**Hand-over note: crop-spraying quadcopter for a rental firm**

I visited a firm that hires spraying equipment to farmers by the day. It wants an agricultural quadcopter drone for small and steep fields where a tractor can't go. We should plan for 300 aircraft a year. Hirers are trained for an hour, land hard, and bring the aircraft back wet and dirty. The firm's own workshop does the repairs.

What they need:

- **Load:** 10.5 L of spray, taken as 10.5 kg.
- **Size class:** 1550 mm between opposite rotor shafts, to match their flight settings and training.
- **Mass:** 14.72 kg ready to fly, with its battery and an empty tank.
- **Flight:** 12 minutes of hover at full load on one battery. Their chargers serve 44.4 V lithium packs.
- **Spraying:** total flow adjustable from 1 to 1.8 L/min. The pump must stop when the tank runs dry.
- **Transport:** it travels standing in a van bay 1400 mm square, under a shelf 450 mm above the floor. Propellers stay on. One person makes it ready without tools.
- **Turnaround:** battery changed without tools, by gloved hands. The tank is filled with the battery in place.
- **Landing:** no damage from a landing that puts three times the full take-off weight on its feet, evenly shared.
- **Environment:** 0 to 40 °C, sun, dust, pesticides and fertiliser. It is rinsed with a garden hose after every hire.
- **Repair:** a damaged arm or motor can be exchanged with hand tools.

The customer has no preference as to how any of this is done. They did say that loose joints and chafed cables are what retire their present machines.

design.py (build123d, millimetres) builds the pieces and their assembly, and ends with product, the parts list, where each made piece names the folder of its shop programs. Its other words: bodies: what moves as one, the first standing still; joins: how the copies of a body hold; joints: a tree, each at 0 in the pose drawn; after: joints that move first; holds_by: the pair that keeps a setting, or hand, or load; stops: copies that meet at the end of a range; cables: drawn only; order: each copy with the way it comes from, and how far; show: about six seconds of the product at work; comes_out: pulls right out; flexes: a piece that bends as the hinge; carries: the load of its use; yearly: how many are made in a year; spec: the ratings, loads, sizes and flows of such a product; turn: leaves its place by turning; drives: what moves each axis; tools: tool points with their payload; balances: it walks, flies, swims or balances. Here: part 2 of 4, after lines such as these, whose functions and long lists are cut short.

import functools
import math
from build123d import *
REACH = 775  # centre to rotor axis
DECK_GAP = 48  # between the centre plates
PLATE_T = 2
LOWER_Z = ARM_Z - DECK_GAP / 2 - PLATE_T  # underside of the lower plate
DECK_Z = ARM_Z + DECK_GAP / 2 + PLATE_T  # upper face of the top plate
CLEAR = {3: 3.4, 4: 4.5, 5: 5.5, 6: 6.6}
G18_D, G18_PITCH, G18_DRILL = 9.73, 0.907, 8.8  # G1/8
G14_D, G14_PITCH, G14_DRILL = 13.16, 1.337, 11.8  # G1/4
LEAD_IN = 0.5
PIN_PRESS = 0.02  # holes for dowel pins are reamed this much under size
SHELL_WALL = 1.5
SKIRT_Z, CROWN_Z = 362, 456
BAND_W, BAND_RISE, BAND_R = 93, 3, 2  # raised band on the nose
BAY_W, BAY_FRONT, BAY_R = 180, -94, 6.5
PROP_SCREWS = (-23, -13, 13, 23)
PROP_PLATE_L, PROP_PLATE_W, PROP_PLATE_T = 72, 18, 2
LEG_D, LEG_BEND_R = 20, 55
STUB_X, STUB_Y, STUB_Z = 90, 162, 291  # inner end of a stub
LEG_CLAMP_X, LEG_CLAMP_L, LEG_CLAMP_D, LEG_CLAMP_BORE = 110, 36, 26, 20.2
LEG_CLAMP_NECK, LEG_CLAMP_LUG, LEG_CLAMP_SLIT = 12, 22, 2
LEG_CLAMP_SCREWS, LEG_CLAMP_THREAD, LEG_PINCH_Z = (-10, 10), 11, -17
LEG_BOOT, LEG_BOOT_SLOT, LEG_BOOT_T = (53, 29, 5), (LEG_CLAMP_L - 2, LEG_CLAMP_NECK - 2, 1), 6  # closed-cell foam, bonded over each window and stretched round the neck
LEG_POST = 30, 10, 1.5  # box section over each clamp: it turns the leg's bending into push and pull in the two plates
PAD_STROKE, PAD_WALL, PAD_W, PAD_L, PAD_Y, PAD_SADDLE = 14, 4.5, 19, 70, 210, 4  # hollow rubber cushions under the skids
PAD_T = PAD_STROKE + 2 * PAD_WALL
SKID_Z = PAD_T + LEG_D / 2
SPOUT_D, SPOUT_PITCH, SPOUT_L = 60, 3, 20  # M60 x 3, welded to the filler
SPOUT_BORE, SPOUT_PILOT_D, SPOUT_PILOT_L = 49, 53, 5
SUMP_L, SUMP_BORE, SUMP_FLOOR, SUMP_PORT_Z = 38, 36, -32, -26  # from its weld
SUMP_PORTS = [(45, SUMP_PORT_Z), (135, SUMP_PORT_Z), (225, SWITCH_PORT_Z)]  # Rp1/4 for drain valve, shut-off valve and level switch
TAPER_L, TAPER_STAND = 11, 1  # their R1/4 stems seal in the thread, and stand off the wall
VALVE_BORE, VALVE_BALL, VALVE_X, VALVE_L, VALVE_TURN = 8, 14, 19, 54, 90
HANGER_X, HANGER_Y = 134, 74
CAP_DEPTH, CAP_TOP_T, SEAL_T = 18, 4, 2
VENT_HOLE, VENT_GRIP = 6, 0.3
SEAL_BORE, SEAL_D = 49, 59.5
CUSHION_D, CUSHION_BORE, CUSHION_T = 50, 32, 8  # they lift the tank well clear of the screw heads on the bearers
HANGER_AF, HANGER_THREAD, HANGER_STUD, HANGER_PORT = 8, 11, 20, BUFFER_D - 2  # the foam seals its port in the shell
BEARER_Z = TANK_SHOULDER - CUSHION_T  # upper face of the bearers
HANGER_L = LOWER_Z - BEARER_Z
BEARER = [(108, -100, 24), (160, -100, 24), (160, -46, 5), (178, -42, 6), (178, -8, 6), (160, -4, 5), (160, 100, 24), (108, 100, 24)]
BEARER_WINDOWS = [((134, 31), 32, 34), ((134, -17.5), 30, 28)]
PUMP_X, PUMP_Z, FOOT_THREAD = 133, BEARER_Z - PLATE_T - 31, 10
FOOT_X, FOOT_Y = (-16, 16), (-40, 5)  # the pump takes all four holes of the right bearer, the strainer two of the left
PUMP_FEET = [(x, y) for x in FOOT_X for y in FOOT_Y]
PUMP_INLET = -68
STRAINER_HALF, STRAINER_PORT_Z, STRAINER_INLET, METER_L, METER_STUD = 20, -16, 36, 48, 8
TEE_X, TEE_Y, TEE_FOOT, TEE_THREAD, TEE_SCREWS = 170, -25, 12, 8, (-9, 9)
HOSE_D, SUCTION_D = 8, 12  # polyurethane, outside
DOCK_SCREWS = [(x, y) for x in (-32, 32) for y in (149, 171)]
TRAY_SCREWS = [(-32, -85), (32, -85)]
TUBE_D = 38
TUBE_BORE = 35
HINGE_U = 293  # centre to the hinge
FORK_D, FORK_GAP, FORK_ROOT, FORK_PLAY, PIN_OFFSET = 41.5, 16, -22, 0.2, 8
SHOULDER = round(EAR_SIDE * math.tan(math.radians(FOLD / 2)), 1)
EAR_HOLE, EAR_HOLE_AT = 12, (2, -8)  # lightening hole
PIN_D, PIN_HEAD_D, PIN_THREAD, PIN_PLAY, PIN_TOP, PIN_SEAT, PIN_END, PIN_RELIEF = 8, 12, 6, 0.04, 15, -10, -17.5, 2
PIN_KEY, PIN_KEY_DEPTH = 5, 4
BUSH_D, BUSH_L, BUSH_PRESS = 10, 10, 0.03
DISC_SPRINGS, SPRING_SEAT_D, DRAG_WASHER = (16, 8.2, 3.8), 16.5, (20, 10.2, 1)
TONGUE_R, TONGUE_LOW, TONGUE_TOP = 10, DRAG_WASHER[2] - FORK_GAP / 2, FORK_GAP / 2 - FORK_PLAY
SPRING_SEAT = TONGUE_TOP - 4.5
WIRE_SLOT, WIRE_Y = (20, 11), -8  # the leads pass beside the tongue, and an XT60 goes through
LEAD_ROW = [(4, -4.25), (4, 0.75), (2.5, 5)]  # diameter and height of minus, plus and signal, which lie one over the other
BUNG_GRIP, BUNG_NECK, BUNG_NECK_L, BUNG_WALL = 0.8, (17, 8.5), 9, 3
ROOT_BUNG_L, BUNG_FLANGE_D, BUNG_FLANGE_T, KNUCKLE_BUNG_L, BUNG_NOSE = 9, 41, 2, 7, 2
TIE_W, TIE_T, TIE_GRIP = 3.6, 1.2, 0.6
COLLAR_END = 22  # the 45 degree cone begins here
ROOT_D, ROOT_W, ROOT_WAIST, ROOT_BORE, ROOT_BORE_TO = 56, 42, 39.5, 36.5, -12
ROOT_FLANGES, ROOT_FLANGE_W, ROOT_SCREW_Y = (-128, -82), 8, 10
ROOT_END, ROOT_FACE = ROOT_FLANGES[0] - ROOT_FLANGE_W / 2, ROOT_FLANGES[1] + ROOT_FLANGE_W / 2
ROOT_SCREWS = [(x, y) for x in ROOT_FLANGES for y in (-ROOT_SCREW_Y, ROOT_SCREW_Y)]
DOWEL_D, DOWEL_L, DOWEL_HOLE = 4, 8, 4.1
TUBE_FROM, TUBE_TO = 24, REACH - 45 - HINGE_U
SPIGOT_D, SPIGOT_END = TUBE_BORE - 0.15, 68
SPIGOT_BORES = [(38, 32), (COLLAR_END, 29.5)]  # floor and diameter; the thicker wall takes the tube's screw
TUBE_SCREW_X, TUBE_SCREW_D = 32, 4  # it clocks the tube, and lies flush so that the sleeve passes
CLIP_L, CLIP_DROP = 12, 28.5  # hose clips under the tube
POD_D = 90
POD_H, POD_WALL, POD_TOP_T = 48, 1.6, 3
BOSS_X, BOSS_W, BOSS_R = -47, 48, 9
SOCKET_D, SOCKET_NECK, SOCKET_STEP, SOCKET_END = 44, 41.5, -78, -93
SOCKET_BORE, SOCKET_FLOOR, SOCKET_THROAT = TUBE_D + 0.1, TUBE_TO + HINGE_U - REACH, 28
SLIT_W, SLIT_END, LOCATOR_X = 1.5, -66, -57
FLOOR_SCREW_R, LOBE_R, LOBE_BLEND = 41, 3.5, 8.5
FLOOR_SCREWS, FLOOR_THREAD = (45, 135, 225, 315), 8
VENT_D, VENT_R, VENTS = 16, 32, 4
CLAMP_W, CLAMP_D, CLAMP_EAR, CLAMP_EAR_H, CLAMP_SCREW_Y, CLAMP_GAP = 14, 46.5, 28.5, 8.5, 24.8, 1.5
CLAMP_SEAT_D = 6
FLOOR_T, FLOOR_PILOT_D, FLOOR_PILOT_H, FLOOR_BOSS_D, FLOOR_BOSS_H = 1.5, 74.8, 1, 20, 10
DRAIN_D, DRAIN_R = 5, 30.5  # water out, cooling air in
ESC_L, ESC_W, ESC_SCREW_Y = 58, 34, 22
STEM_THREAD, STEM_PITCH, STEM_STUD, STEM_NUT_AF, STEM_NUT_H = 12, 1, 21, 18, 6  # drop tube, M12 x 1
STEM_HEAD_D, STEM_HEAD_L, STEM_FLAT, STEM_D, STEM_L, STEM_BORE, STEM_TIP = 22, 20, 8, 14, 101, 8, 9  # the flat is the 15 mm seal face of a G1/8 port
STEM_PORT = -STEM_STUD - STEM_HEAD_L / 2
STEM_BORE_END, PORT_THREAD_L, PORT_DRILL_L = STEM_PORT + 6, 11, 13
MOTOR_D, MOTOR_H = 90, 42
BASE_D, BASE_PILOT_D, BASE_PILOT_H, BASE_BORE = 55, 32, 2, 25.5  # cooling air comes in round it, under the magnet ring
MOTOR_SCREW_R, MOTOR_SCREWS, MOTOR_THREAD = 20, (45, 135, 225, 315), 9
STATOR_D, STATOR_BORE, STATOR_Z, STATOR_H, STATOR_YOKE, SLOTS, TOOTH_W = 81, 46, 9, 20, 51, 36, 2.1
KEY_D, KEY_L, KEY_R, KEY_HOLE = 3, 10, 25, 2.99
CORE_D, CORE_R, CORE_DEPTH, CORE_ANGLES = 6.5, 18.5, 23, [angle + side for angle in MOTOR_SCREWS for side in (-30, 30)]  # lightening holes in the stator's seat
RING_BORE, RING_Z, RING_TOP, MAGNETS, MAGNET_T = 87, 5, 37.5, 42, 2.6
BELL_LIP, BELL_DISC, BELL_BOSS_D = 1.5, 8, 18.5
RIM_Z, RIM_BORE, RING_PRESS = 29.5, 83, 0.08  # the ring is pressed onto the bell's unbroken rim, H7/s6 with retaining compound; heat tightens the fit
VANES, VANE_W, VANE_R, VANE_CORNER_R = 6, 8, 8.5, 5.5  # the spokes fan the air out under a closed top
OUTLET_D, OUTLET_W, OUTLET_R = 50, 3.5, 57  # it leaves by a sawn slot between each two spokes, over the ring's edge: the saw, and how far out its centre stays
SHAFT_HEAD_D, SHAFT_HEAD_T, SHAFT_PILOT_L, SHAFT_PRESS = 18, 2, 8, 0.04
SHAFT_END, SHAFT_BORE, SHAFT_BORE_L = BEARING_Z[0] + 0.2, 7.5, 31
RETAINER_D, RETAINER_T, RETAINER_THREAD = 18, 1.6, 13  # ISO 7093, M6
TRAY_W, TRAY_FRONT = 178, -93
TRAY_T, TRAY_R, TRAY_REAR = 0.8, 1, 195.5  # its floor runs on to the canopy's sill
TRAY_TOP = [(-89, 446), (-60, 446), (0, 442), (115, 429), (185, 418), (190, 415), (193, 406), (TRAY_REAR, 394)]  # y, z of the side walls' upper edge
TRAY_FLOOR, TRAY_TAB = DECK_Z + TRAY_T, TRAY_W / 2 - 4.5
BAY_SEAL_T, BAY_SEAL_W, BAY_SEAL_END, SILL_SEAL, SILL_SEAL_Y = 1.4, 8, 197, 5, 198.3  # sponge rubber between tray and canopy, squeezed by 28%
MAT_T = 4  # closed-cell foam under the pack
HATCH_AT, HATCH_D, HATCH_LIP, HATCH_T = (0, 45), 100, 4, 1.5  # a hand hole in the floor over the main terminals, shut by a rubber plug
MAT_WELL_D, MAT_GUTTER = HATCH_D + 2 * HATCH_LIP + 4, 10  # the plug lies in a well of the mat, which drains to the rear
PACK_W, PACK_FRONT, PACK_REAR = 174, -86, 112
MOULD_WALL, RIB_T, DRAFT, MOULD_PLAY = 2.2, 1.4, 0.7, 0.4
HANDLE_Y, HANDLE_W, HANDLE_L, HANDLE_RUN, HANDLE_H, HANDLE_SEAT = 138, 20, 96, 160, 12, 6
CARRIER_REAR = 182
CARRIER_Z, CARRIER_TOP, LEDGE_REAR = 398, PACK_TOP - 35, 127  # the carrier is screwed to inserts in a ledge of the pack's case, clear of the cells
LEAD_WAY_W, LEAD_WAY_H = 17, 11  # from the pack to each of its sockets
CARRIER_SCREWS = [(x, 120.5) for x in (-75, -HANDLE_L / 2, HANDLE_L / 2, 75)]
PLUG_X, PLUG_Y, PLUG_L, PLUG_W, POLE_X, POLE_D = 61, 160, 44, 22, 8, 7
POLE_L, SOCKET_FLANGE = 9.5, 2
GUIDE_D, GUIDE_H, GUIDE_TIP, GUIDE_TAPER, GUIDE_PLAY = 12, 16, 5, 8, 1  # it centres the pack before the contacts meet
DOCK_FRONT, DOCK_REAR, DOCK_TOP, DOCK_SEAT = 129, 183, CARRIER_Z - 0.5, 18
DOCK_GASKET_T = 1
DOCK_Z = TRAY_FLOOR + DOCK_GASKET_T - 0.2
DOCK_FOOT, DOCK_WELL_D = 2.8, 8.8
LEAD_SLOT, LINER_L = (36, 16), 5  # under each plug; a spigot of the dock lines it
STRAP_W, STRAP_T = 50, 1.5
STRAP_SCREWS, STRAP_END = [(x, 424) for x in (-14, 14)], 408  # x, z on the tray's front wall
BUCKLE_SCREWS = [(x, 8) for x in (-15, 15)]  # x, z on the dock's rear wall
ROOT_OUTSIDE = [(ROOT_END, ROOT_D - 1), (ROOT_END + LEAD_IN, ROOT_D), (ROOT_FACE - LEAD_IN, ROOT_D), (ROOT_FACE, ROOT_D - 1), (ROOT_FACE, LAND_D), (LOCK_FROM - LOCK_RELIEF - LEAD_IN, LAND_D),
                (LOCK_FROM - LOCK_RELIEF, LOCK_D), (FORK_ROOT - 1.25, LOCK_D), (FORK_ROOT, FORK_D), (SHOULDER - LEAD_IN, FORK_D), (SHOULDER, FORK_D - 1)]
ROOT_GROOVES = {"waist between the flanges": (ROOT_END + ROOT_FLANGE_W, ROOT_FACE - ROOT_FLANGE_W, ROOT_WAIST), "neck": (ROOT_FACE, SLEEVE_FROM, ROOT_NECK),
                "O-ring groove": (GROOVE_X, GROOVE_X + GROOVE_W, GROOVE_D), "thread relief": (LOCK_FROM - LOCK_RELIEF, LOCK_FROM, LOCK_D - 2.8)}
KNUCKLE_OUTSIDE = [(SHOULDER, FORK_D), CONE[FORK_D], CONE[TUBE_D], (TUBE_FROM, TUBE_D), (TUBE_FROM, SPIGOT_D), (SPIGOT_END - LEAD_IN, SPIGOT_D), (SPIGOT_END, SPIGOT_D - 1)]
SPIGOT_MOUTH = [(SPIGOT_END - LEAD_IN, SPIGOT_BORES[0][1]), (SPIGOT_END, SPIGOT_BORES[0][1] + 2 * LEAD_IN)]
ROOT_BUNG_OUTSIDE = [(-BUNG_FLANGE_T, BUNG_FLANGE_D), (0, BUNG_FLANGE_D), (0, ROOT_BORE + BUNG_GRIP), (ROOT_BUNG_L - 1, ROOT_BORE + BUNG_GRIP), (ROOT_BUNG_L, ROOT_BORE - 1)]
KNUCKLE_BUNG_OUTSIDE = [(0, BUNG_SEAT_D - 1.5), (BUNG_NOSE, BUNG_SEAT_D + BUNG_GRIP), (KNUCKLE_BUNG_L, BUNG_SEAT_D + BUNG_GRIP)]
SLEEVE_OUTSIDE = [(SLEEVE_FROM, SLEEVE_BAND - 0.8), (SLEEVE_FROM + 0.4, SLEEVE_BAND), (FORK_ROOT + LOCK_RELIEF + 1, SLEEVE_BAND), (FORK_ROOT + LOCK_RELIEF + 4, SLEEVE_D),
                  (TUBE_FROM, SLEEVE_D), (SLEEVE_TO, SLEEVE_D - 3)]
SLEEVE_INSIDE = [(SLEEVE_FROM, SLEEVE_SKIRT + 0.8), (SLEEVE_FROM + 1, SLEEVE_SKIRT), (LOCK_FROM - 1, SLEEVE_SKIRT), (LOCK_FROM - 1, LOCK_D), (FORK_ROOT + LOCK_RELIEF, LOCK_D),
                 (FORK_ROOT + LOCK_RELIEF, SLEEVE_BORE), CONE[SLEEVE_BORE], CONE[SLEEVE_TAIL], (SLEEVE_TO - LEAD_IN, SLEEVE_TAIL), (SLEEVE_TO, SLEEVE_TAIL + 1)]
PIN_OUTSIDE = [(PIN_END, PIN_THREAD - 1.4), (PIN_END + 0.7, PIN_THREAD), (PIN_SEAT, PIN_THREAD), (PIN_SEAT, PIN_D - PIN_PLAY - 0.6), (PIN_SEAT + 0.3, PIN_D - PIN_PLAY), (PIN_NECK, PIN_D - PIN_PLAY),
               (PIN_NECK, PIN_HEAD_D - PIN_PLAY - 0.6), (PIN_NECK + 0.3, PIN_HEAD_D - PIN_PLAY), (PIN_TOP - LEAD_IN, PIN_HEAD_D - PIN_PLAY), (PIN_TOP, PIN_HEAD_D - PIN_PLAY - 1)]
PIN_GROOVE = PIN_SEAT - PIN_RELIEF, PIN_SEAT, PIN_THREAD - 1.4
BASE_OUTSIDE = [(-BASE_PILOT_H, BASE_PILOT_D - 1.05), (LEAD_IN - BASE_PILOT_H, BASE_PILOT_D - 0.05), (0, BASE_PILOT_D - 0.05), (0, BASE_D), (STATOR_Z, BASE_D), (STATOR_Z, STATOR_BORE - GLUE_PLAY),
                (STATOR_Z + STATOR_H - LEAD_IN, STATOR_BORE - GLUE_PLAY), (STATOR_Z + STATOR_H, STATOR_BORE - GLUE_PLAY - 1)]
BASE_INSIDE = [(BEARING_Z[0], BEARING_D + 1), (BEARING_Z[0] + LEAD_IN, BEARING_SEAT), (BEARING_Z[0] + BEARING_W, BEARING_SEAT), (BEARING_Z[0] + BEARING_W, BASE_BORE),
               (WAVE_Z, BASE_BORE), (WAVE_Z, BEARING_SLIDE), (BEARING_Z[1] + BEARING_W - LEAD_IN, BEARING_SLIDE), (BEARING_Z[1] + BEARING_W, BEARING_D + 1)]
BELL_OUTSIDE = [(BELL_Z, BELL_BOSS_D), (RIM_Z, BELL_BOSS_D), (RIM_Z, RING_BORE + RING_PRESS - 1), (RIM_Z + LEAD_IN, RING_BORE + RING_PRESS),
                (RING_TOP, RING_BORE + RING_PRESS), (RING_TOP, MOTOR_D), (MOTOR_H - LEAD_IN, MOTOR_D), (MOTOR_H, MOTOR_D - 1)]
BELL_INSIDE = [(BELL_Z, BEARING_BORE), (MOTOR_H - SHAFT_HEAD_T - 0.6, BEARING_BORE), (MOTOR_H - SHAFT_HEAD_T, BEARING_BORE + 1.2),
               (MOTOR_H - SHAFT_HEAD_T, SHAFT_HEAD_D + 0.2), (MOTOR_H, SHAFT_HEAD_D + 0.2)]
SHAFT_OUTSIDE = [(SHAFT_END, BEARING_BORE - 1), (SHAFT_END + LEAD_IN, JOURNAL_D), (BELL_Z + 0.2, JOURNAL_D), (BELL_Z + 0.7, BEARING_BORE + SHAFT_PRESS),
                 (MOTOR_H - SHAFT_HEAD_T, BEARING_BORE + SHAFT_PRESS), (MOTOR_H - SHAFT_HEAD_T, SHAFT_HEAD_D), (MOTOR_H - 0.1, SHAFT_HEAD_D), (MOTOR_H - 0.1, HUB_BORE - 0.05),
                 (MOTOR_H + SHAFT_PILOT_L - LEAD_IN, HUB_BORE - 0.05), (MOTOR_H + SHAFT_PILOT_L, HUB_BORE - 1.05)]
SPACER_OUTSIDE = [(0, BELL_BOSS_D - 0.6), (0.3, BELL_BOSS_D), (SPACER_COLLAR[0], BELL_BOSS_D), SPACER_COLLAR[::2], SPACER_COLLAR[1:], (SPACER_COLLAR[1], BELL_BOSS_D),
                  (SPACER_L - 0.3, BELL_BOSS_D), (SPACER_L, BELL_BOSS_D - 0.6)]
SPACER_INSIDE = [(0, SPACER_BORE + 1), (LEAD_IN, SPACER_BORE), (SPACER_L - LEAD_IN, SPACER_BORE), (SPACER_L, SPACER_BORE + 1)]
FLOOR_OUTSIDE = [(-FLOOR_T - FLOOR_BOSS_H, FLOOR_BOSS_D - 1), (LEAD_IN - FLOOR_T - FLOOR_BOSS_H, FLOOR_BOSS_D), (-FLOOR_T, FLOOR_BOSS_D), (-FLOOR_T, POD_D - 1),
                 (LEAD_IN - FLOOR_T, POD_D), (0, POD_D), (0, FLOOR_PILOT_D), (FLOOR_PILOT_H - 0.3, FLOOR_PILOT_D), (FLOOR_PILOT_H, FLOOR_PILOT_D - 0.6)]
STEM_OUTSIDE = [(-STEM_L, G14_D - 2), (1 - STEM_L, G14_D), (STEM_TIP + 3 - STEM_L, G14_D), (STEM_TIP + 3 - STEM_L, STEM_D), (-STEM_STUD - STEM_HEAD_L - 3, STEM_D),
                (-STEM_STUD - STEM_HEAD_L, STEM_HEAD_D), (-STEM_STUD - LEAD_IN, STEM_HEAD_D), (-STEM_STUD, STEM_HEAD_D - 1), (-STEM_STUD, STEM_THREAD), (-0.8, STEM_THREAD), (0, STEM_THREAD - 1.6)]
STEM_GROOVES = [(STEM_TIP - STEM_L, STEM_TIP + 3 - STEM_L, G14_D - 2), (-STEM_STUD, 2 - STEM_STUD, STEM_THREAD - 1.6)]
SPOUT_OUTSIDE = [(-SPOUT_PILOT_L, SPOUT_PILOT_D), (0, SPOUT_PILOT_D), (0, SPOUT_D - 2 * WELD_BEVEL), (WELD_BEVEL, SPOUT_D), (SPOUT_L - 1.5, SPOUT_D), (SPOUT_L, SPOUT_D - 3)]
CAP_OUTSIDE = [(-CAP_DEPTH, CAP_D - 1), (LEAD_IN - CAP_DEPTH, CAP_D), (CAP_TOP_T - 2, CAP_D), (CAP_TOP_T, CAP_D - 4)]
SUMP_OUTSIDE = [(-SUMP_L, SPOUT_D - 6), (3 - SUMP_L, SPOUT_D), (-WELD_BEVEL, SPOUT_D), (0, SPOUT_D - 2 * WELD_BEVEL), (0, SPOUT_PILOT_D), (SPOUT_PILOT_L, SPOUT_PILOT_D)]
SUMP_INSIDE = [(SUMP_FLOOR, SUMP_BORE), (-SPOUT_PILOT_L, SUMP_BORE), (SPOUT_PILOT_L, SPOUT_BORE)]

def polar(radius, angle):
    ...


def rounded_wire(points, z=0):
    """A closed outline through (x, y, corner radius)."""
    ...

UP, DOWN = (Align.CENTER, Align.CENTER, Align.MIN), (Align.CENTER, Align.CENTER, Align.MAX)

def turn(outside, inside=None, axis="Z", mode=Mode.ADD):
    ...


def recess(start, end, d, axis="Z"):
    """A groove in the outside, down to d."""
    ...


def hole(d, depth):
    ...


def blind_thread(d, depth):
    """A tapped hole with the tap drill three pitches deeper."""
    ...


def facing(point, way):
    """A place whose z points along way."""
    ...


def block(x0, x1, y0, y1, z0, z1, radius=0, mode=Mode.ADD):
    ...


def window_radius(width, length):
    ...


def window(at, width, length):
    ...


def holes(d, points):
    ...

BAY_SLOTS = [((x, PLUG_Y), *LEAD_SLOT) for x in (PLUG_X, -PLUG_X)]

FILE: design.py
def leg_clamp_section():
    with BuildSketch() as section:
        Circle(LEG_CLAMP_D / 2)
        with Locations((0, (LOWER_Z - STUB_Z - LEG_CLAMP_LUG) / 2)):
            Rectangle(LEG_CLAMP_NECK, LOWER_Z - STUB_Z + LEG_CLAMP_LUG)
        fillet([v for v in section.vertices() if abs(v.Y) < LEG_CLAMP_D / 2], 1)
        Circle(LEG_CLAMP_BORE / 2, mode=Mode.SUBTRACT)
    return section.sketch


def make_leg_clamp():
    with BuildPart() as clamp:
        with BuildSketch(Plane.YZ):
            add(leg_clamp_section())
        extrude(amount=LEG_CLAMP_L / 2, both=True)
        Box(LEG_CLAMP_L, LEG_CLAMP_SLIT, LEG_CLAMP_LUG, align=DOWN, mode=Mode.SUBTRACT)
        with Locations(*[(x, 0, LOWER_Z - STUB_Z) for x in LEG_CLAMP_SCREWS]):
            blind_thread(5, LEG_CLAMP_THREAD)
        with Locations(*[facing((x, LEG_CLAMP_NECK / 2, LEG_PINCH_Z), (0, 1, 0)) for x in LEG_CLAMP_SCREWS]):
            hole(CLEAR[4], LEG_CLAMP_NECK / 2)
            hole(4, LEG_CLAMP_NECK)
    return clamp.part


def make_leg_boot():
    with BuildPart() as boot:
        with BuildSketch():
            RectangleRounded(*LEG_BOOT)
            RectangleRounded(*LEG_BOOT_SLOT, mode=Mode.SUBTRACT)
        extrude(amount=LEG_BOOT_T)
    return boot.part


def make_leg_post():
    width, depth, wall = LEG_POST
    with BuildPart() as post:
        with BuildSketch():
            Rectangle(width, depth)
            Rectangle(width - 2 * wall, depth - 2 * wall, mode=Mode.SUBTRACT)
        extrude(amount=DECK_GAP)
    return post.part


def skid_pad_section():
    with BuildSketch() as section:
        with Locations((0, PAD_T / 2 - SKID_Z)):
            SlotOverall(PAD_T, PAD_W, rotation=90)
            Rectangle(PAD_W, PAD_T / 2 + PAD_SADDLE, align=(Align.CENTER, Align.MIN))
            SlotOverall(PAD_STROKE, PAD_W - 2 * PAD_WALL, rotation=90, mode=Mode.SUBTRACT)
        Circle(LEG_D / 2, mode=Mode.SUBTRACT)
    return section.sketch


def make_skid_pad():
    with BuildPart() as pad:
        with BuildSketch(Plane.YZ):
            add(skid_pad_section())
        extrude(amount=PAD_L / 2, both=True)
    return pad.part


# ================================================================ arm
def pin_hole(d, floor):
    """A hole on the hinge's axis, from above."""
    with Locations((0, PIN_OFFSET, FORK_D / 2)):
        hole(d, FORK_D / 2 - floor)


def make_arm_root():
    with BuildPart() as root:
        turn(ROOT_OUTSIDE, [(ROOT_END, ROOT_BORE + 2), (ROOT_END + 1, ROOT_BORE), (ROOT_BORE_TO, ROOT_BORE), (ROOT_BORE_TO, 0), (SHOULDER, 0)], "X")
        for groove in ROOT_GROOVES.values():
            recess(*groove, "X")
        Box(-2 * ROOT_END, ROOT_D, DECK_GAP, mode=Mode.INTERSECT)
        for side in (ROOT_W / 2, -ROOT_W / 2 - ROOT_D):
            block(ROOT_END, ROOT_FACE, side, side + ROOT_D, -ROOT_D, ROOT_D, mode=Mode.SUBTRACT)
        block(FORK_ROOT, SHOULDER, -FORK_D, FORK_D, -FORK_GAP / 2, FORK_GAP / 2, mode=Mode.SUBTRACT)
        with BuildSketch():  # the ears are round about the pin on the side that the arm folds to
            with Locations((0, PIN_OFFSET)):
                Rectangle(2 * SHOULDER, SHOULDER, align=(Align.MIN, Align.MIN))
                Circle(SHOULDER, mode=Mode.SUBTRACT)
        extrude(amount=FORK_D / 2, both=True, mode=Mode.SUBTRACT)
        for d, floor in ((PIN_HEAD_D, 0), (PIN_D, PIN_SEAT), (PIN_THREAD, -FORK_D / 2)):
            pin_hole(d, floor)
        with Locations((*EAR_HOLE_AT, FORK_D / 2)):
            hole(EAR_HOLE, FORK_D)
        with Locations(*[(x, y, DECK_GAP / 2) for x, y in ROOT_SCREWS]):
            hole(4, DECK_GAP)
        with Locations(*[(x, 0, DECK_GAP / 2) for x in ROOT_FLANGES]):
            hole(DOWEL_D - PIN_PRESS, DECK_GAP)
    return root.part


def make_knuckle():
    with BuildPart() as knuckle:
        turn(KNUCKLE_OUTSIDE, axis="X")
        with BuildSketch(Plane.XY.offset(TONGUE_LOW)):
            with Locations((0, PIN_OFFSET)):
                Circle(TONGUE_R)
                Rectangle(SHOULDER, 2 * TONGUE_R, align=(Align.MIN, Align.CENTER))
        extrude(amount=TONGUE_TOP - TONGUE_LOW)
        for floor, d in SPIGOT_BORES:
            with Locations(facing((SPIGOT_END, 0, 0), (1, 0, 0))):
                hole(d, SPIGOT_END - floor)
        turn(SPIGOT_MOUTH, axis="X", mode=Mode.SUBTRACT)
        with BuildSketch(Plane.YZ.offset(SHOULDER)):
            with Locations((WIRE_Y, 0)):
                SlotOverall(*WIRE_SLOT, rotation=90)
        extrude(amount=COLLAR_END - SHOULDER, mode=Mode.SUBTRACT)
        pin_hole(SPRING_SEAT_D, SPRING_SEAT)
        pin_hole(BUSH_D, TONGUE_LOW)
        with Locations((TUBE_SCREW_X, 0, 0)):
            hole(TUBE_SCREW_D, SPIGOT_D)
    return knuckle.part


def make_hinge_pin():
    with BuildPart() as pin:
        turn(PIN_OUTSIDE)
        recess(*PIN_GROOVE)
        with BuildSketch(Plane.XY.offset(PIN_TOP)):
            RegularPolygon(PIN_KEY / 2, 6, major_radius=False)
        extrude(amount=-PIN_KEY_DEPTH, mode=Mode.SUBTRACT)
        with Locations((0, 0, PIN_TOP)):
            hole(PIN_KEY, PIN_KEY_DEPTH + 1)
    return pin.part


def make_lock_sleeve():
    with BuildPart() as sleeve:
        turn(SLEEVE_OUTSIDE, SLEEVE_INSIDE, "X")
    return sleeve.part


def make_arm_tube():
    with BuildPart() as tube:
        turn([(TUBE_FROM, TUBE_D), (TUBE_TO, TUBE_D)], [(TUBE_FROM, TUBE_BORE), (TUBE_TO, TUBE_BORE)], "X")
        for x, d in ((TUBE_SCREW_X, TUBE_SCREW_D), (REACH - HINGE_U + LOCATOR_X, 3)):
            with Locations((x, 0, 0)):
                hole(d + 0.1, TUBE_D)
    return tube.part


def bung(outside, neck_from):
    """A bung with its neck and the holes for the leads. It is slit with a knife as far as its holes, and goes round leads that have their plugs; the slit is left out"""
    with BuildPart() as piece:
        turn(outside, axis="X")
        with BuildSketch(Plane.YZ.offset(neck_from)):
            with Locations((WIRE_Y, 0)):
                SlotOverall(*BUNG_NECK, rotation=90)
        extrude(amount=BUNG_NECK_L)
        with BuildSketch(Plane.YZ):
            for d, z in LEAD_ROW:
                with Locations((WIRE_Y, z)):
                    Circle(d / 2)
        extrude(amount=2 * BUNG_NECK_L, both=True, mode=Mode.SUBTRACT)
    return piece.part


def make_root_bung():
    """x = 0 is the root's inner end. The leads pull its flange onto that end, and its skirt seals beyond the first screws."""
    with BuildPart() as piece:
        add(bung(ROOT_BUNG_OUTSIDE, -BUNG_FLANGE_T - BUNG_NECK_L))
        with Locations(facing((ROOT_BUNG_L, 0, 0), (1, 0, 0))):
            hole(ROOT_BORE - 2 * BUNG_WALL, ROOT_BUNG_L - BUNG_FLANGE_T)
    return piece.part


def make_knuckle_bung():
    """x = 0 is the step in the knuckle's bore, onto which the leads draw it down the tube."""
    return bung(KNUCKLE_BUNG_OUTSIDE, KNUCKLE_BUNG_L)


def make_lead_tie():
    high, wide = (size - TIE_GRIP for size in BUNG_NECK)
    with BuildPart() as tie:
        with BuildSketch(Plane.YZ):
            SlotOverall(high + 2 * TIE_T, wide + 2 * TIE_T, rotation=90)
            SlotOverall(high, wide, rotation=90, mode=Mode.SUBTRACT)
        extrude(amount=TIE_W / 2, both=True)
        block(-3, 3, wide / 2 + TIE_T / 2, wide / 2 + 5, -3, 3, 1)  # head
    return tie.part


def make_hose_clip():
    with BuildPart() as clip:
        with BuildSketch(Plane.YZ):
            with Locations((0, -CLIP_DROP - 4)):
                Rectangle(12, CLIP_DROP - 12, align=(Align.CENTER, Align.MIN))
            Circle(TUBE_D / 2, mode=Mode.SUBTRACT)
            with Locations((0, -CLIP_DROP)):
                Circle(HOSE_D / 2 + 0.2, mode=Mode.SUBTRACT)
                Rectangle(6.5, 8, align=(Align.CENTER, Align.MAX), mode=Mode.SUBTRACT)
        extrude(amount=CLIP_L / 2, both=True)
    return clip.part


# ================================================================ motor pod
def pod_outline():
    with BuildSketch() as outline:
        Circle(POD_D / 2)
        Rectangle(-SOCKET_END, BOSS_W, align=(Align.MAX, Align.CENTER))
        fillet([v for v in outline.vertices() if SOCKET_END + 1 < v.X < 0], BOSS_R)
    return outline.sketch


def pod_pocket():
    """The room for the speed controller: a round with four lobes for the floor's screws, blended for the cutter."""
    wall = POD_D / 2 - POD_WALL
    swing = wall - LOBE_BLEND
    spread = math.degrees(math.acos((swing ** 2 + FLOOR_SCREW_R ** 2 - (LOBE_R + LOBE_BLEND) ** 2) / (2 * swing * FLOOR_SCREW_R)))
    with BuildSketch() as pocket:
        with BuildLine():
            for angle in FLOOR_SCREWS:
                lobe = Vector(polar(FLOOR_SCREW_R, angle))
                touch = [lobe + (Vector(polar(swing, angle + side * spread)) - lobe).normalized() * LOBE_R for side in (-1, 1)]
                RadiusArc(polar(wall, angle - spread), touch[0], -LOBE_BLEND)
                RadiusArc(touch[0], touch[1], LOBE_R)
                RadiusArc(touch[1], polar(wall, angle + spread), -LOBE_BLEND)
                RadiusArc(polar(wall, angle + spread), polar(wall, angle + 90 - spread), -wall)
        make_face()
    return pocket.sketch


def make_motor_pod():
    with BuildPart() as pod:
        extrude(pod_outline(), amount=POD_H / 2, both=True)
        block(SOCKET_END, BOSS_X, -POD_D, POD_D, -POD_H, POD_H, mode=Mode.SUBTRACT)
        turn([(SOCKET_END, SOCKET_NECK), (SOCKET_STEP, SOCKET_NECK), (SOCKET_STEP, SOCKET_D), (BOSS_X, SOCKET_D)], axis="X")
        with BuildSketch(Plane.XY.offset(-POD_H / 2)):
            add(pod_pocket())
        extrude(amount=POD_H - POD_TOP_T, mode=Mode.SUBTRACT)
        turn([(SOCKET_END, SOCKET_BORE + 1), (SOCKET_END + LEAD_IN, SOCKET_BORE), (SOCKET_FLOOR, SOCKET_BORE), (SOCKET_FLOOR, SOCKET_THROAT), (-VENT_R, SOCKET_THROAT)], axis="X", mode=Mode.SUBTRACT)
        block(SOCKET_END, SLIT_END, -SOCKET_D, SOCKET_D, -SLIT_W / 2, SLIT_W / 2, mode=Mode.SUBTRACT)
        with Locations((0, 0, POD_H / 2)):
            hole(BASE_PILOT_D, POD_TOP_T)
            with PolarLocations(VENT_R, VENTS):
                hole(VENT_D, POD_TOP_T)
            with PolarLocations(MOTOR_SCREW_R, 4, MOTOR_SCREWS[0]):
                hole(CLEAR[4], POD_TOP_T)
        with Locations(*[facing((*polar(FLOOR_SCREW_R, angle), -POD_H / 2), (0, 0, -1)) for angle in FLOOR_SCREWS]):
            blind_thread(3, FLOOR_THREAD)
        with Locations((LOCATOR_X, 0, 0)):
            hole(3, SOCKET_D)
    return pod.part


def clamp_outline():
    with BuildSketch() as outline:
        Circle(CLAMP_D / 2)
        Rectangle(2 * CLAMP_EAR, 2 * CLAMP_EAR_H)
        Circle(SOCKET_NECK / 2, mode=Mode.SUBTRACT)
        with Locations((0, CLAMP_GAP / 2)):
            Rectangle(3 * CLAMP_EAR, CLAMP_D, align=(Align.CENTER, Align.MAX), mode=Mode.SUBTRACT)
        shoulders = [v for v in outline.vertices() if abs(v.Y - CLAMP_EAR_H) < 0.01]
        fillet([v for v in shoulders if abs(v.X) < CLAMP_EAR - 1], 3.5)
    return outline.sketch


def make_clamp_half():
    """One ear is tapped and one is clear, so that two equal halves make a clamp."""
    with BuildPart() as half:
        extrude(clamp_outline(), amount=CLAMP_W / 2, both=True)
        with Locations(facing((CLAMP_SCREW_Y, CLAMP_EAR_H, 0), (0, 1, 0))):
            hole(CLEAR[3], CLAMP_EAR_H)
            Cylinder(CLAMP_SEAT_D / 2, CLAMP_EAR_H, align=UP, mode=Mode.SUBTRACT)
        with Locations(facing((-CLAMP_SCREW_Y, CLAMP_EAR_H + 1, 0), (0, 1, 0))):
            hole(3, CLAMP_EAR_H + 1)
    return half.part


def make_pod_floor():
    with BuildPart() as floor:
        turn(FLOOR_OUTSIDE)
        with Locations((0, 0, FLOOR_PILOT_H)):
            hole(STEM_THREAD, 2 * FLOOR_BOSS_H)
            with PolarLocations(FLOOR_SCREW_R, 4, FLOOR_SCREWS[0]):
                hole(CLEAR[3], 2 * FLOOR_T)
            with PolarLocations(ESC_SCREW_Y, 2, 90):
                hole(3, 2 * FLOOR_T)
            with PolarLocations(DRAIN_R, 4, FLOOR_SCREWS[0]):
                hole(DRAIN_D, 2 * FLOOR_T)
    return floor.part


def make_drop_tube():
    with BuildPart() as stem:
        turn(STEM_OUTSIDE)
        for groove in STEM_GROOVES:
            recess(*groove)
        with Locations((0, 0, STEM_BORE_END)):
            hole(STEM_BORE, STEM_L)
        block(-STEM_HEAD_D, -STEM_FLAT, -STEM_HEAD_D, STEM_HEAD_D, -STEM_L, 0, mode=Mode.SUBTRACT)
        with Locations(facing((-STEM_FLAT, 0, STEM_PORT), (-1, 0, 0))):
            hole(G18_D, PORT_THREAD_L)
            hole(G18_DRILL, PORT_DRILL_L)
    return stem.part


# ================================================================ motor
def make_motor_base():
    with BuildPart() as base:
        turn(BASE_OUTSIDE, BASE_INSIDE)
        with Locations(*[facing((*polar(MOTOR_SCREW_R, angle), 0), (0, 0, -1)) for angle in MOTOR_SCREWS]):
            blind_thread(4, MOTOR_THREAD)
        with Locations(*[(*polar(CORE_R, angle), STATOR_Z + STATOR_H) for angle in CORE_ANGLES]):
            hole(CORE_D, CORE_DEPTH)
        with Locations((-KEY_R, 0, STATOR_Z)):
            hole(KEY_HOLE, STATOR_Z)
    return base.part


def vane_pocket():
    """The room between two spokes and the rim."""
    apex, half = VANE_W / 2 / math.sin(math.pi / VANES), 180 / VANES
    with BuildSketch() as pocket:
        with Locations(Location(polar(apex, half))):
            Polygon((0, 0), polar(MOTOR_D * 0.6, 0), polar(MOTOR_D * 0.6, 2 * half), align=None)
        Circle(RIM_BORE / 2, mode=Mode.INTERSECT)
        fillet(pocket.vertices().sort_by_distance((0, 0, 0))[1:], VANE_CORNER_R)
        fillet(pocket.vertices().sort_by_distance((0, 0, 0))[0], VANE_R)
    return pocket.face()


def make_motor_bell():
    """With ring and shaft in, the rotor is balanced to G6.3 with putty between the spokes; the putty is left out"""
    with BuildPart() as bell:
        turn(BELL_OUTSIDE, BELL_INSIDE)
        with BuildSketch(Plane.XY.offset(RIM_Z)):
            Circle(RIM_BORE / 2)
            Circle(BELL_BOSS_D / 2, mode=Mode.SUBTRACT)
        extrude(amount=MOTOR_H - BELL_DISC - RIM_Z, mode=Mode.SUBTRACT)
        with BuildSketch(Plane.XY.offset(MOTOR_H - BELL_DISC)):
            with PolarLocations(0, VANES):
                add(vane_pocket())
        extrude(amount=BELL_DISC - BELL_LIP, mode=Mode.SUBTRACT)
        with BuildSketch(Plane.XY.offset(MOTOR_H - BELL_LIP)):
            with PolarLocations(OUTLET_R, VANES, 180 / VANES):
                Circle(OUTLET_D / 2)
        extrude(amount=-OUTLET_W, mode=Mode.SUBTRACT)
        with Locations(*[(x, 0, MOTOR_H) for x in PROP_SCREWS]):
            hole(4, BELL_DISC)
    return bell.part


def make_motor_shaft():
    with BuildPart() as shaft:
        turn(SHAFT_OUTSIDE)
        with Locations(facing((0, 0, SHAFT_END), (0, 0, -1))):
            blind_thread(6, RETAINER_THREAD)
        with Locations((0, 0, MOTOR_H + SHAFT_PILOT_L)):
            hole(SHAFT_BORE, SHAFT_BORE_L)
    return shaft.part

def make_bearing_spacer():
    with BuildPart() as spacer:
        turn(SPACER_OUTSIDE, SPACER_INSIDE)
    return spacer.part


def make_propeller_plate():
    with BuildPart() as plate:
        with BuildSketch():
            SlotOverall(PROP_PLATE_L, PROP_PLATE_W)
            holes(CLEAR[4], [(x, 0) for x in PROP_SCREWS])
        extrude(amount=PROP_PLATE_T)
    return plate.part


def make_stator():
    with BuildPart() as stator:
        with BuildSketch(Plane.XY.offset(STATOR_Z)):
            Circle(STATOR_YOKE / 2)
            with PolarLocations(STATOR_D / 2 - 0.9, SLOTS):
                Rectangle(1.6, 5.2)
                Rectangle((STATOR_D - STATOR_YOKE) / 2 + 0.5, TOOTH_W, align=(Align.MAX, Align.CENTER))
            with Locations((-KEY_R, 0)):
                Circle(KEY_D - 0.2)
                with Locations((1, 0)):
                    SlotCenterToCenter(2, KEY_D + 0.1, mode=Mode.SUBTRACT)
            holes(STATOR_BORE, [(0, 0)])
        extrude(amount=STATOR_H)
    return stator.part


def make_winding():
    with BuildPart() as winding:
        with Locations((0, 0, STATOR_Z + STATOR_H / 2)):
            with PolarLocations(33.3, SLOTS):
                Box(10.6, TOOTH_W + 2.4, STATOR_H + 7)
                Box(10.6, TOOTH_W, STATOR_H, mode=Mode.SUBTRACT)
        turn([(STATOR_Z - 4.5, 74), (STATOR_Z - 3, 74)], [(STATOR_Z - 4.5, 60), (STATOR_Z - 3, 60)])
    return winding.part


def make_magnet_ring():
    with BuildPart() as ring:
        turn([(RING_Z, MOTOR_D), (RING_TOP, MOTOR_D)], [(RING_Z, RING_BORE), (RING_TOP, RING_BORE)])
        with Locations((0, 0, STATOR_Z + STATOR_H / 2)):
            with PolarLocations(RING_BORE / 2 - MAGNET_T / 2 + 0.1, MAGNETS):
                Box(MAGNET_T + 0.2, 4.4, STATOR_H)
    return ring.part


def make_speed_controller():
    with BuildPart() as esc:
        block(-ESC_L / 2, ESC_L / 2, -ESC_W / 2, ESC_W / 2, 0, 9, 3)
        block(-4, 4, -ESC_SCREW_Y - 4, ESC_SCREW_Y + 4, 0, 2, 3)
        block(4, 16, -11, 11, 9, 29, 2)
        with Locations(*[facing((-24, y, 13), (1, 0, 0)) for y in (-10, 10)]):  # bulk capacitors
            Cylinder(5, 24, align=UP)
        with Locations((0, ESC_SCREW_Y, 2), (0, -ESC_SCREW_Y, 2)):
            hole(CLEAR[3], 2)
    return esc.part


# ================================================================ spray system
def make_tank_spout():
    with BuildPart() as spout:
        turn(SPOUT_OUTSIDE, [(-SPOUT_PILOT_L, SPOUT_BORE), (SPOUT_L, SPOUT_BORE)])
    return spout.part


def make_filler_cap():
    """z = 0 is the face that holds the seal."""
    with BuildPart() as cap:
        turn(CAP_OUTSIDE)
        hole(SPOUT_D, CAP_DEPTH)
        with Locations((0, 0, CAP_TOP_T)):
            hole(VENT_HOLE, CAP_TOP_T)
    return cap.part


def sump_ports():
    return [facing((*polar(SPOUT_D / 2, angle), z), (*polar(1, angle), 0)) for angle, z in SUMP_PORTS]


def make_sump():
    with BuildPart() as sump:
        turn(SUMP_OUTSIDE)
        turn(SUMP_INSIDE, mode=Mode.SUBTRACT)
        with Locations(*sump_ports()):
            hole(G14_D, (SPOUT_D - SUMP_BORE) / 2 + 2)
    return sump.part


def ring(outside, bore, height):
    with BuildPart() as piece:
        with BuildSketch():
            Circle(outside / 2)
            Circle(bore / 2, mode=Mode.SUBTRACT)
        extrude(amount=height)
    return piece.part


def make_cap_seal():
    return ring(SEAL_D, SEAL_BORE, SEAL_T)


def make_tank_cushion():
    return ring(CUSHION_D, CUSHION_BORE, CUSHION_T)


def make_tank_hanger():
    with BuildPart() as hanger:
        with BuildSketch():
            RegularPolygon(HANGER_AF / 2, 6, major_radius=False)
        extrude(amount=HANGER_L)
        with Locations(facing((0, 0, 0), (0, 0, -1)), Pos(0, 0, HANGER_L)):
            blind_thread(4, HANGER_THREAD)
    return hanger.part


def make_tank_bearer():
    with BuildPart() as bearer:
        with BuildSketch():
            add(Face(rounded_wire(BEARER)))
            holes(CLEAR[4], [(HANGER_X, HANGER_Y), (HANGER_X, -HANGER_Y)] + [(PUMP_X + x, y) for x, y in PUMP_FEET])
            holes(CLEAR[3], [(TEE_X, TEE_Y + y) for y in TEE_SCREWS])
            for opening in BEARER_WINDOWS:
                window(*opening)
        extrude(amount=PLATE_T)
    return bearer.part


def push_in(d, length):
    """A push-in hose port that stands on the current places."""
    Cylinder(d / 2 + 3, length, align=UP)


def make_pump():
    foot = BEARER_Z - PLATE_T - PUMP_Z
    with BuildPart() as pump:
        with BuildSketch(Plane.XZ.offset(16)):
            RectangleRounded(52, 52, 12)
        extrude(amount=38)
        with Locations(facing((0, -16, 0), (0, 1, 0))):
            Cylinder(24, 38, align=UP)
            Cylinder(18, 64, align=UP)
        block(-22, 22, -47, 12, 18, foot, 4)
        with Locations(facing((0, PUMP_INLET, 0), (0, 1, 0))):
            push_in(SUCTION_D, 15)
        with Locations(facing((0, -44, -25), (0, 0, -1))):  # bypass valve
            Cylinder(8, 12, align=UP)
        with Locations(facing((0, TEE_Y, -25), (0, 0, -1))):
            push_in(HOSE_D, 15)
        with Locations(facing((-12, TEE_Y, -40), (1, 0, 0))):
            push_in(HOSE_D, 24)
        with Locations(facing((0, 48, 0), (0, 1, 0))):
            hole(6.05, 76)
        with Locations(*[(x, y, foot) for x, y in PUMP_FEET]):
            hole(4, FOOT_THREAD)
    return pump.part


def make_pump_rotor():
    with BuildPart() as rotor:
        with Locations(facing((0, 52, 0), (0, 1, 0))):
            Cylinder(23, 29, align=DOWN)
            with Locations((0, 0, -3.9)):
                hole(37, 26)
            Cylinder(3, 79.9, align=DOWN)
            with PolarLocations(13, 6):
                hole(8, 4)
    return rotor.part


def make_hose_tee():
    with BuildPart() as tee:
        with Locations(facing((0, -20, 0), (0, 1, 0))):
            push_in(HOSE_D, 40)
        with Locations(facing((0, 0, 0), (0, 0, -1))):
            push_in(HOSE_D, 20)
        block(-4, 4, -14, 14, 0, TEE_FOOT, 2)
        with Locations(*[(0, y, TEE_FOOT) for y in TEE_SCREWS]):
            hole(3, TEE_THREAD)
    return tee.part


def make_push_in_fitting():
    with BuildPart() as fitting:
        turn([(-5.5, G18_D), (0, G18_D), (0, 13), (17, 13), (17, 11), (20, 11)])
        with BuildSketch():
            RegularPolygon(7, 6, major_radius=False)
        extrude(amount=6)
        with Locations((0, 0, 20)):
            hole(5.5, 26)
    return fitting.part


def make_nozzle():
    with BuildPart() as nozzle:
        turn([(-48, 7), (-44, 10), (-44, 22), (-42, 25), (-32, 25), (-32, 16), (-12, 16), (-12, 19), (0, 19)])
        block(-17, 17, -2, 2, -43, -33, 1.5)
        with Locations(facing((0, 0, -21), (-1, 0, 0))):  # anti-drip valve
            Cylinder(7, 14, align=UP)
            with Locations((0, 0, 13)):
                Cylinder(10, 11, align=UP)
        hole(G14_D, STEM_TIP - 1)
        hole(6, 44)
        hole(1, 48)
    return nozzle.part


def make_flow_meter():
    """x runs with the flow, from the face of its seal."""
    with BuildPart() as meter:
        turn([(-METER_STUD, G14_D), (0, G14_D), (0, 18), (METER_L, 18)], axis="X")
        with Locations((METER_L / 2, 0, 0)):
            Cylinder(15, 22)
        turn([(-METER_STUD, VALVE_BORE), (METER_L, VALVE_BORE)], axis="X", mode=Mode.SUBTRACT)
    return meter.part


def make_strainer():
    """z = 0 is its mounting face, and the bowl unscrews downward. The mesh is left out"""
    with BuildPart() as strainer:
        block(-22, 22, -STRAINER_HALF, STRAINER_HALF, -27, 0, 8)
        turn([(-78, 24), (-72, 34), (-40, 34), (-40, 39), (-27, 39)])
        with Locations(facing((0, STRAINER_INLET, STRAINER_PORT_Z), (0, -1, 0))):
            push_in(SUCTION_D, STRAINER_INLET - STRAINER_HALF)
        turn([(-73, 22), (-70, 28), (-27, 28), (-27, 22), (-8, 22)], mode=Mode.SUBTRACT)
        with Locations(facing((0, STRAINER_INLET, STRAINER_PORT_Z), (0, 1, 0))):
            hole(VALVE_BORE, STRAINER_INLET)
        with Locations(facing((0, -STRAINER_HALF, STRAINER_PORT_Z), (0, -1, 0))):
            hole(G14_D, STRAINER_HALF)
        with Locations(*[(x, 0) for x in FOOT_X]):
            hole(4, FOOT_THREAD)
    return strainer.part


def make_valve_body():
    """x runs with the flow, from the stem's shoulder; the spindle points to z."""
    with BuildPart() as body:
        turn([(-TAPER_L, G14_D), (0, G14_D), (0, 21), (2 * VALVE_X, 21), (2 * VALVE_X, 18), (VALVE_L, 18)], [(-TAPER_L, VALVE_BORE), (VALVE_L, VALVE_BORE)], "X")
        with Locations((VALVE_X, 0, VALVE_BALL / 2)):
            Cylinder(7, 6, align=UP)
            with Locations(Location((0, 0, 6), (0, 0, 180))):  # the stop
                Cylinder(7, 3, 180, align=None)
            Cylinder(3.03, 18, mode=Mode.SUBTRACT)
        with Locations((VALVE_X, 0, 0)):
            Sphere(VALVE_BALL / 2 + 0.03, mode=Mode.SUBTRACT)
    return body.part


def make_valve_ball():
    """Ball, spindle and handle, open; the origin is the ball's centre."""
    with BuildPart() as ball:
        Sphere(VALVE_BALL / 2)
        Cylinder(3, 18, align=UP)
        with Locations((0, 0, 13.2)):
            Cylinder(7, 3.5, 180 - VALVE_TURN, align=None)
        block(-14, 14, -3, 3, 16.5, 27, 2)
        Cylinder(VALVE_BORE / 2, VALVE_BALL + 1, rotation=(0, 90, 0), mode=Mode.SUBTRACT)
    return ball.part


def make_level_switch():
    """x points out of the sump, from the stem's shoulder."""
    with BuildPart() as switch:
        turn([(-TAPER_L - 6, 1), (-TAPER_L - 2, 9), (-TAPER_L, 9), (-TAPER_L, G14_D), (0, G14_D), (0, 12), (20, 12)], axis="X")
        with BuildSketch(Plane.YZ):
            RegularPolygon(8.5, 6, major_radius=False)
        extrude(amount=7)
    return switch.part


def duckbill(wall, head):
    """A one-way valve that is pushed through a wall from above, and opens downward."""
    with BuildPart() as valve:
        waist = VENT_HOLE + VENT_GRIP
        turn([(-wall - 3, 4), (-wall, 8), (-wall, waist), (0, waist), (0, 10), (2 * head / 3, 10), (head, 8)])
        with Locations((0, 0, head)):
            hole(2, wall + head + 3)
    return valve.part


def make_vent():
    return duckbill(CAP_TOP_T, 3)


def make_weep_valve():
    return duckbill(SHELL_WALL, 1)


# ================================================================ battery bay
def make_battery_tray():
    """z = 0 is the underside of the floor."""
    side, outer = TRAY_W / 2, TRAY_R + TRAY_T
    height = TRAY_TOP[0][1] - DECK_Z
    with BuildPart() as tray:
        with BuildSketch(Plane.XZ.offset(-TRAY_REAR)) as channel:
            Rectangle(TRAY_W, height, align=(Align.CENTER, Align.MIN))
            fillet(channel.vertices().group_by(Axis.Y)[0], outer)
            with Locations((0, TRAY_T)):
                RectangleRounded(TRAY_W - 2 * TRAY_T, 2 * height, TRAY_R, align=(Align.CENTER, Align.MIN), mode=Mode.SUBTRACT)
        extrude(amount=TRAY_REAR - TRAY_TOP[0][0])
        with BuildSketch(Plane.YZ):
            Polygon(*[(y, z - DECK_Z) for y, z in TRAY_TOP], (TRAY_REAR, height + 1), (TRAY_TOP[0][0], height + 1), align=None)
        extrude(amount=side, both=True, mode=Mode.SUBTRACT)
        with BuildSketch(Plane.YZ) as front:
            with Locations((TRAY_FRONT, 0)):
                Rectangle(TRAY_TOP[0][0] - TRAY_FRONT, height, align=(Align.MIN, Align.MIN))
            fillet(front.vertices().sort_by_distance((TRAY_FRONT, 0, 0))[0], outer)
            with Locations((TRAY_FRONT + TRAY_T, TRAY_T)):
                RectangleRounded(20, 2 * height, TRAY_R, align=(Align.MIN, Align.MIN), mode=Mode.SUBTRACT)
        extrude(amount=TRAY_TAB, both=True)
        with BuildSketch():
            for at, width, length in BAY_SLOTS:
                with Locations(at):
                    RectangleRounded(width, length, window_radius(width, length))
            with Locations(*DOCK_SCREWS, *TRAY_SCREWS):
                Circle(CLEAR[4] / 2)
            with Locations(HATCH_AT):
                Circle(HATCH_D / 2)
        extrude(amount=TRAY_T, mode=Mode.SUBTRACT)
        with Locations(*[facing((x, TRAY_FRONT, z - DECK_Z), (0, -1, 0)) for x, z in STRAP_SCREWS]):
            hole(CLEAR[4], TRAY_T)
    return tray.part


def bay_plan(inset):
    """The bay from above, inside the canopy's edge by inset."""
    with BuildSketch() as bay:
        with Locations((0, BAY_FRONT + inset)):
            RectangleRounded(BAY_W - 2 * inset, 2 * TRAY_REAR, BAY_R - inset, align=(Align.CENTER, Align.MIN))
    return bay.sketch


def make_corner_bead():
    """It closes a front corner of the tray, between the two walls' edges."""
    with BuildPart() as bead:
        extrude(bay_plan((BAY_W - TRAY_W) / 2), amount=(TRAY_TOP[0][1] - DECK_Z) / 2, both=True)
        block(TRAY_TAB, TRAY_W, TRAY_FRONT - 1, TRAY_TOP[0][0], -DECK_Z, DECK_Z, mode=Mode.INTERSECT)
    return bead.part


def make_bay_seal():
    """Tape round the outside of the tray's rim."""
    gap, (_, top), low = (BAY_W - TRAY_W) / 2, TRAY_TOP[0], DECK_Z - SILL_SEAL
    rim = [(BAY_FRONT - 1, top), *TRAY_TOP[1:], (BAY_SEAL_END, DECK_Z), (BAY_SEAL_END, low)]
    under = [(min(y, TRAY_REAR - BAY_SEAL_W), z - BAY_SEAL_W) for y, z in rim[:-5]] + [(TRAY_REAR - BAY_SEAL_W, low)]
    with BuildPart() as seal:
        with BuildSketch(Plane.YZ):
            Polygon(*rim, *under[::-1], align=None)
        extrude(amount=BAY_W, both=True)
        block(-BAND_W / 2, BAND_W / 2, BAY_FRONT - 1, TRAY_FRONT, top - 1, top + BAND_RISE + 0.5)
        extrude(bay_plan(gap - BAY_SEAL_T) - bay_plan(gap), amount=CROWN_Z, mode=Mode.INTERSECT)
    return seal.part


def make_sill_seal():
    """A strip under the end of the tray's floor."""
    with BuildPart() as seal:
        block(-TRAY_W / 2, TRAY_W / 2, -SILL_SEAL, 0, -SILL_SEAL, 0)
    return seal.part


def make_battery_mat():
    with BuildPart() as mat:
        block(1 - PACK_W / 2, PACK_W / 2 - 1, TRAY_SCREWS[0][1] + 6, PACK_REAR, 0, MAT_T, 6)
        with BuildSketch():
            with Locations(HATCH_AT):
                Circle(MAT_WELL_D / 2)
                Rectangle(MAT_GUTTER, PACK_REAR, align=(Align.CENTER, Align.MIN))
        extrude(amount=MAT_T, mode=Mode.SUBTRACT)
    return mat.part


def make_hatch_plug():
    """z = 0 is the upper face of the tray's floor."""
    waist, flange, under = HATCH_D + VENT_GRIP, HATCH_D + 2 * HATCH_LIP, TRAY_T + 3
    with BuildPart() as plug:
        turn([(-under, HATCH_D - 1), (-TRAY_T, HATCH_D + 2), (-TRAY_T, waist), (0, waist), (0, flange), (HATCH_T / 3, flange), (HATCH_T, HATCH_D)])
        hole(HATCH_D - 2 * BUNG_WALL, under)
    return plug.part


def make_dock_gasket():
    with BuildPart() as gasket:
        with BuildSketch():
            with Locations((0, (DOCK_FRONT + DOCK_REAR) / 2)):
                RectangleRounded(PACK_W, DOCK_REAR - DOCK_FRONT, 4)
            for opening in BAY_SLOTS:
                window(*opening)
            holes(CLEAR[4], DOCK_SCREWS)
        extrude(amount=DOCK_GASKET_T)
    return gasket.part


def drafted_block(points, width, length, radius, start, end, mode=Mode.ADD):
    """Blocks, or pins if all is radius, which narrow by the mould's draft from the height start to end."""
    for x, y in points:
        with BuildSketch(Plane((x, y, start), (1, 0, 0), (0, 0, end - start))) as foot:
            Circle(radius) if width == length == 2 * radius else RectangleRounded(width, length, radius)
        extrude(foot.sketch, amount=abs(end - start), taper=DRAFT, mode=mode)


def drafted_pin(points, d, start, end, mode=Mode.ADD):
    drafted_block(points, d, d, d / 2, start, end, mode)


def taper(height):
    """What the draft takes off a size over a height."""
    return 2 * height * math.tan(math.radians(DRAFT))


def housing(front, rear, top, inset=0.0):
    """The outside of dock or carrier as a solid, or with inset the room in it."""
    with BuildPart() as form:
        drafted_block([(0, (front + rear) / 2)], PACK_W - 2 * inset, rear - front - 2 * inset, 4 - inset, 0, top - inset)
        fillet(form.faces().sort_by(Axis.Z)[-1].edges(), 3 - inset)
    return form.part


PLUGS_AT, DOCK_H, CARRIER_H = [(x, PLUG_Y) for x in (PLUG_X, -PLUG_X)], DOCK_TOP - DOCK_Z, CARRIER_TOP - CARRIER_Z
BUCKLE = Pos(0, DOCK_REAR, DOCK_Z) * Rot(DRAFT, 0, 0)  # on the dock's rear wall
BUCKLE_SEATS = [BUCKLE * facing((x, 0, z), (0, 1, 0)) for x, z in BUCKLE_SCREWS]


def dock_form():
    with BuildPart() as form:
        add(housing(DOCK_FRONT, DOCK_REAR, DOCK_H))
        with Locations((0, PLUG_Y, DOCK_H)):
            add(guide(0))
    return form.part


def guide(inset):
    with BuildPart() as peg:
        turn([(-inset, GUIDE_D - 2 * inset), (GUIDE_H - GUIDE_TAPER, GUIDE_D - 2 * inset - taper(GUIDE_H)), (GUIDE_H - 2 * inset, GUIDE_TIP - inset / 2)])
    return peg.part


def dock_wells(wall=0.0):
    """The wells for plugs, leads and screws; with wall, the cups round them."""
    seat, (slot_l, slot_w), top = DOCK_H - DOCK_SEAT, LEAD_SLOT, DOCK_H - wall / 2
    cup, liner = MOULD_PLAY + taper(DOCK_SEAT) + 2 * wall, 2 * (wall - MOULD_WALL) - MOULD_PLAY
    with BuildPart() as wells:
        drafted_block(PLUGS_AT, PLUG_L + cup, PLUG_W + cup, 2 + wall, top, seat - wall)
        drafted_block(PLUGS_AT, slot_l + liner, slot_w + liner, window_radius(*LEAD_SLOT) + liner / 2, seat, -LINER_L)
        drafted_pin(DOCK_SCREWS, DOCK_WELL_D + 2 * wall, top, 0 if wall else DOCK_FOOT)
        drafted_pin(DOCK_SCREWS, CLEAR[4] + 0.2, DOCK_FOOT, 0)
    return wells.part


def dock_moulding():
    with BuildPart() as dock:
        add(dock_form())
        add(housing(DOCK_FRONT, DOCK_REAR, DOCK_H, MOULD_WALL), mode=Mode.SUBTRACT)
        with Locations((0, PLUG_Y, DOCK_H)):
            add(guide(MOULD_WALL), mode=Mode.SUBTRACT)
        add(dock_wells(MOULD_WALL))
        add(dock_wells(), mode=Mode.SUBTRACT)
    return dock.part


def make_battery_dock():
    with BuildPart() as dock:
        add(dock_moulding())
        with Locations(*[Pos(0, 0, -DOCK_Z) * seat * Pos(0, 0, 1) for seat in BUCKLE_SEATS]):
            hole(CLEAR[4], MOULD_WALL + 2)
    return dock.part


def carrier_form():
    return housing(PACK_REAR + MOULD_PLAY, CARRIER_REAR, CARRIER_H)


def make_plug_carrier():
    front, roof, feet = PACK_REAR + MOULD_PLAY, CARRIER_H - MOULD_WALL / 2, [(x, HANDLE_Y) for x in (-HANDLE_L / 2, HANDLE_L / 2)]
    pocket, sleeve = MOULD_PLAY + taper(CARRIER_H), GUIDE_D + GUIDE_PLAY
    with BuildPart() as carrier:
        add(carrier_form())
        add(housing(front, CARRIER_REAR, CARRIER_H, MOULD_WALL), mode=Mode.SUBTRACT)
        drafted_block(PLUGS_AT, PLUG_L + pocket + 2 * MOULD_WALL, PLUG_W + pocket + 2 * MOULD_WALL, 2 + MOULD_WALL, roof, SOCKET_FLANGE)
        drafted_pin([(0, PLUG_Y)], sleeve + 2 * MOULD_WALL, roof, 0)
        drafted_pin(CARRIER_SCREWS, CLEAR[3] + 4, roof, 0)
        drafted_pin(feet, CLEAR[4] + 4, roof, HANDLE_SEAT)
        span = PLUG_Y - PLUG_W / 2 - front - MOULD_WALL
        drafted_block([(x, front + (span + MOULD_WALL) / 2) for x, _ in CARRIER_SCREWS], RIB_T, span, 0.3, roof, HANDLE_SEAT + 0.5)  # ribs from the screws to the sockets
        drafted_block([(0, PLUG_Y)], 2 * PLUG_X - PLUG_L - MOULD_WALL, RIB_T, 0.3, roof, HANDLE_SEAT)
        drafted_block(PLUGS_AT, PLUG_L + pocket, PLUG_W + pocket, 2, 0, CARRIER_H, Mode.SUBTRACT)
        drafted_block([(x, (front + PLUG_Y) / 2) for x, _ in PLUGS_AT], LEAD_WAY_W, PLUG_Y - front + 4, 1, 0, LEAD_WAY_H, Mode.SUBTRACT)
        for points, d in (([(0, PLUG_Y)], sleeve), (CARRIER_SCREWS, CLEAR[3] + taper(CARRIER_H)), (feet, CLEAR[4] + taper(CARRIER_H))):
            drafted_pin(points, d, 0, CARRIER_H, Mode.SUBTRACT)
    return carrier.part


def make_handle():
    """A flat-lying loop of webbing: its lower run is screwed down, and its upper run is lifted."""
    with BuildPart() as handle:
        with BuildSketch(Plane.XZ):
            with Locations((0, HANDLE_H / 2)):
                SlotOverall(HANDLE_RUN, HANDLE_H)
                SlotOverall(HANDLE_RUN - 2 * STRAP_T, HANDLE_H - 2 * STRAP_T, mode=Mode.SUBTRACT)
        extrude(amount=HANDLE_W / 2, both=True)
        with Locations(*[(x, 0, STRAP_T) for x in (-HANDLE_L / 2, HANDLE_L / 2)]):
            hole(CLEAR[4], STRAP_T)
    return handle.part
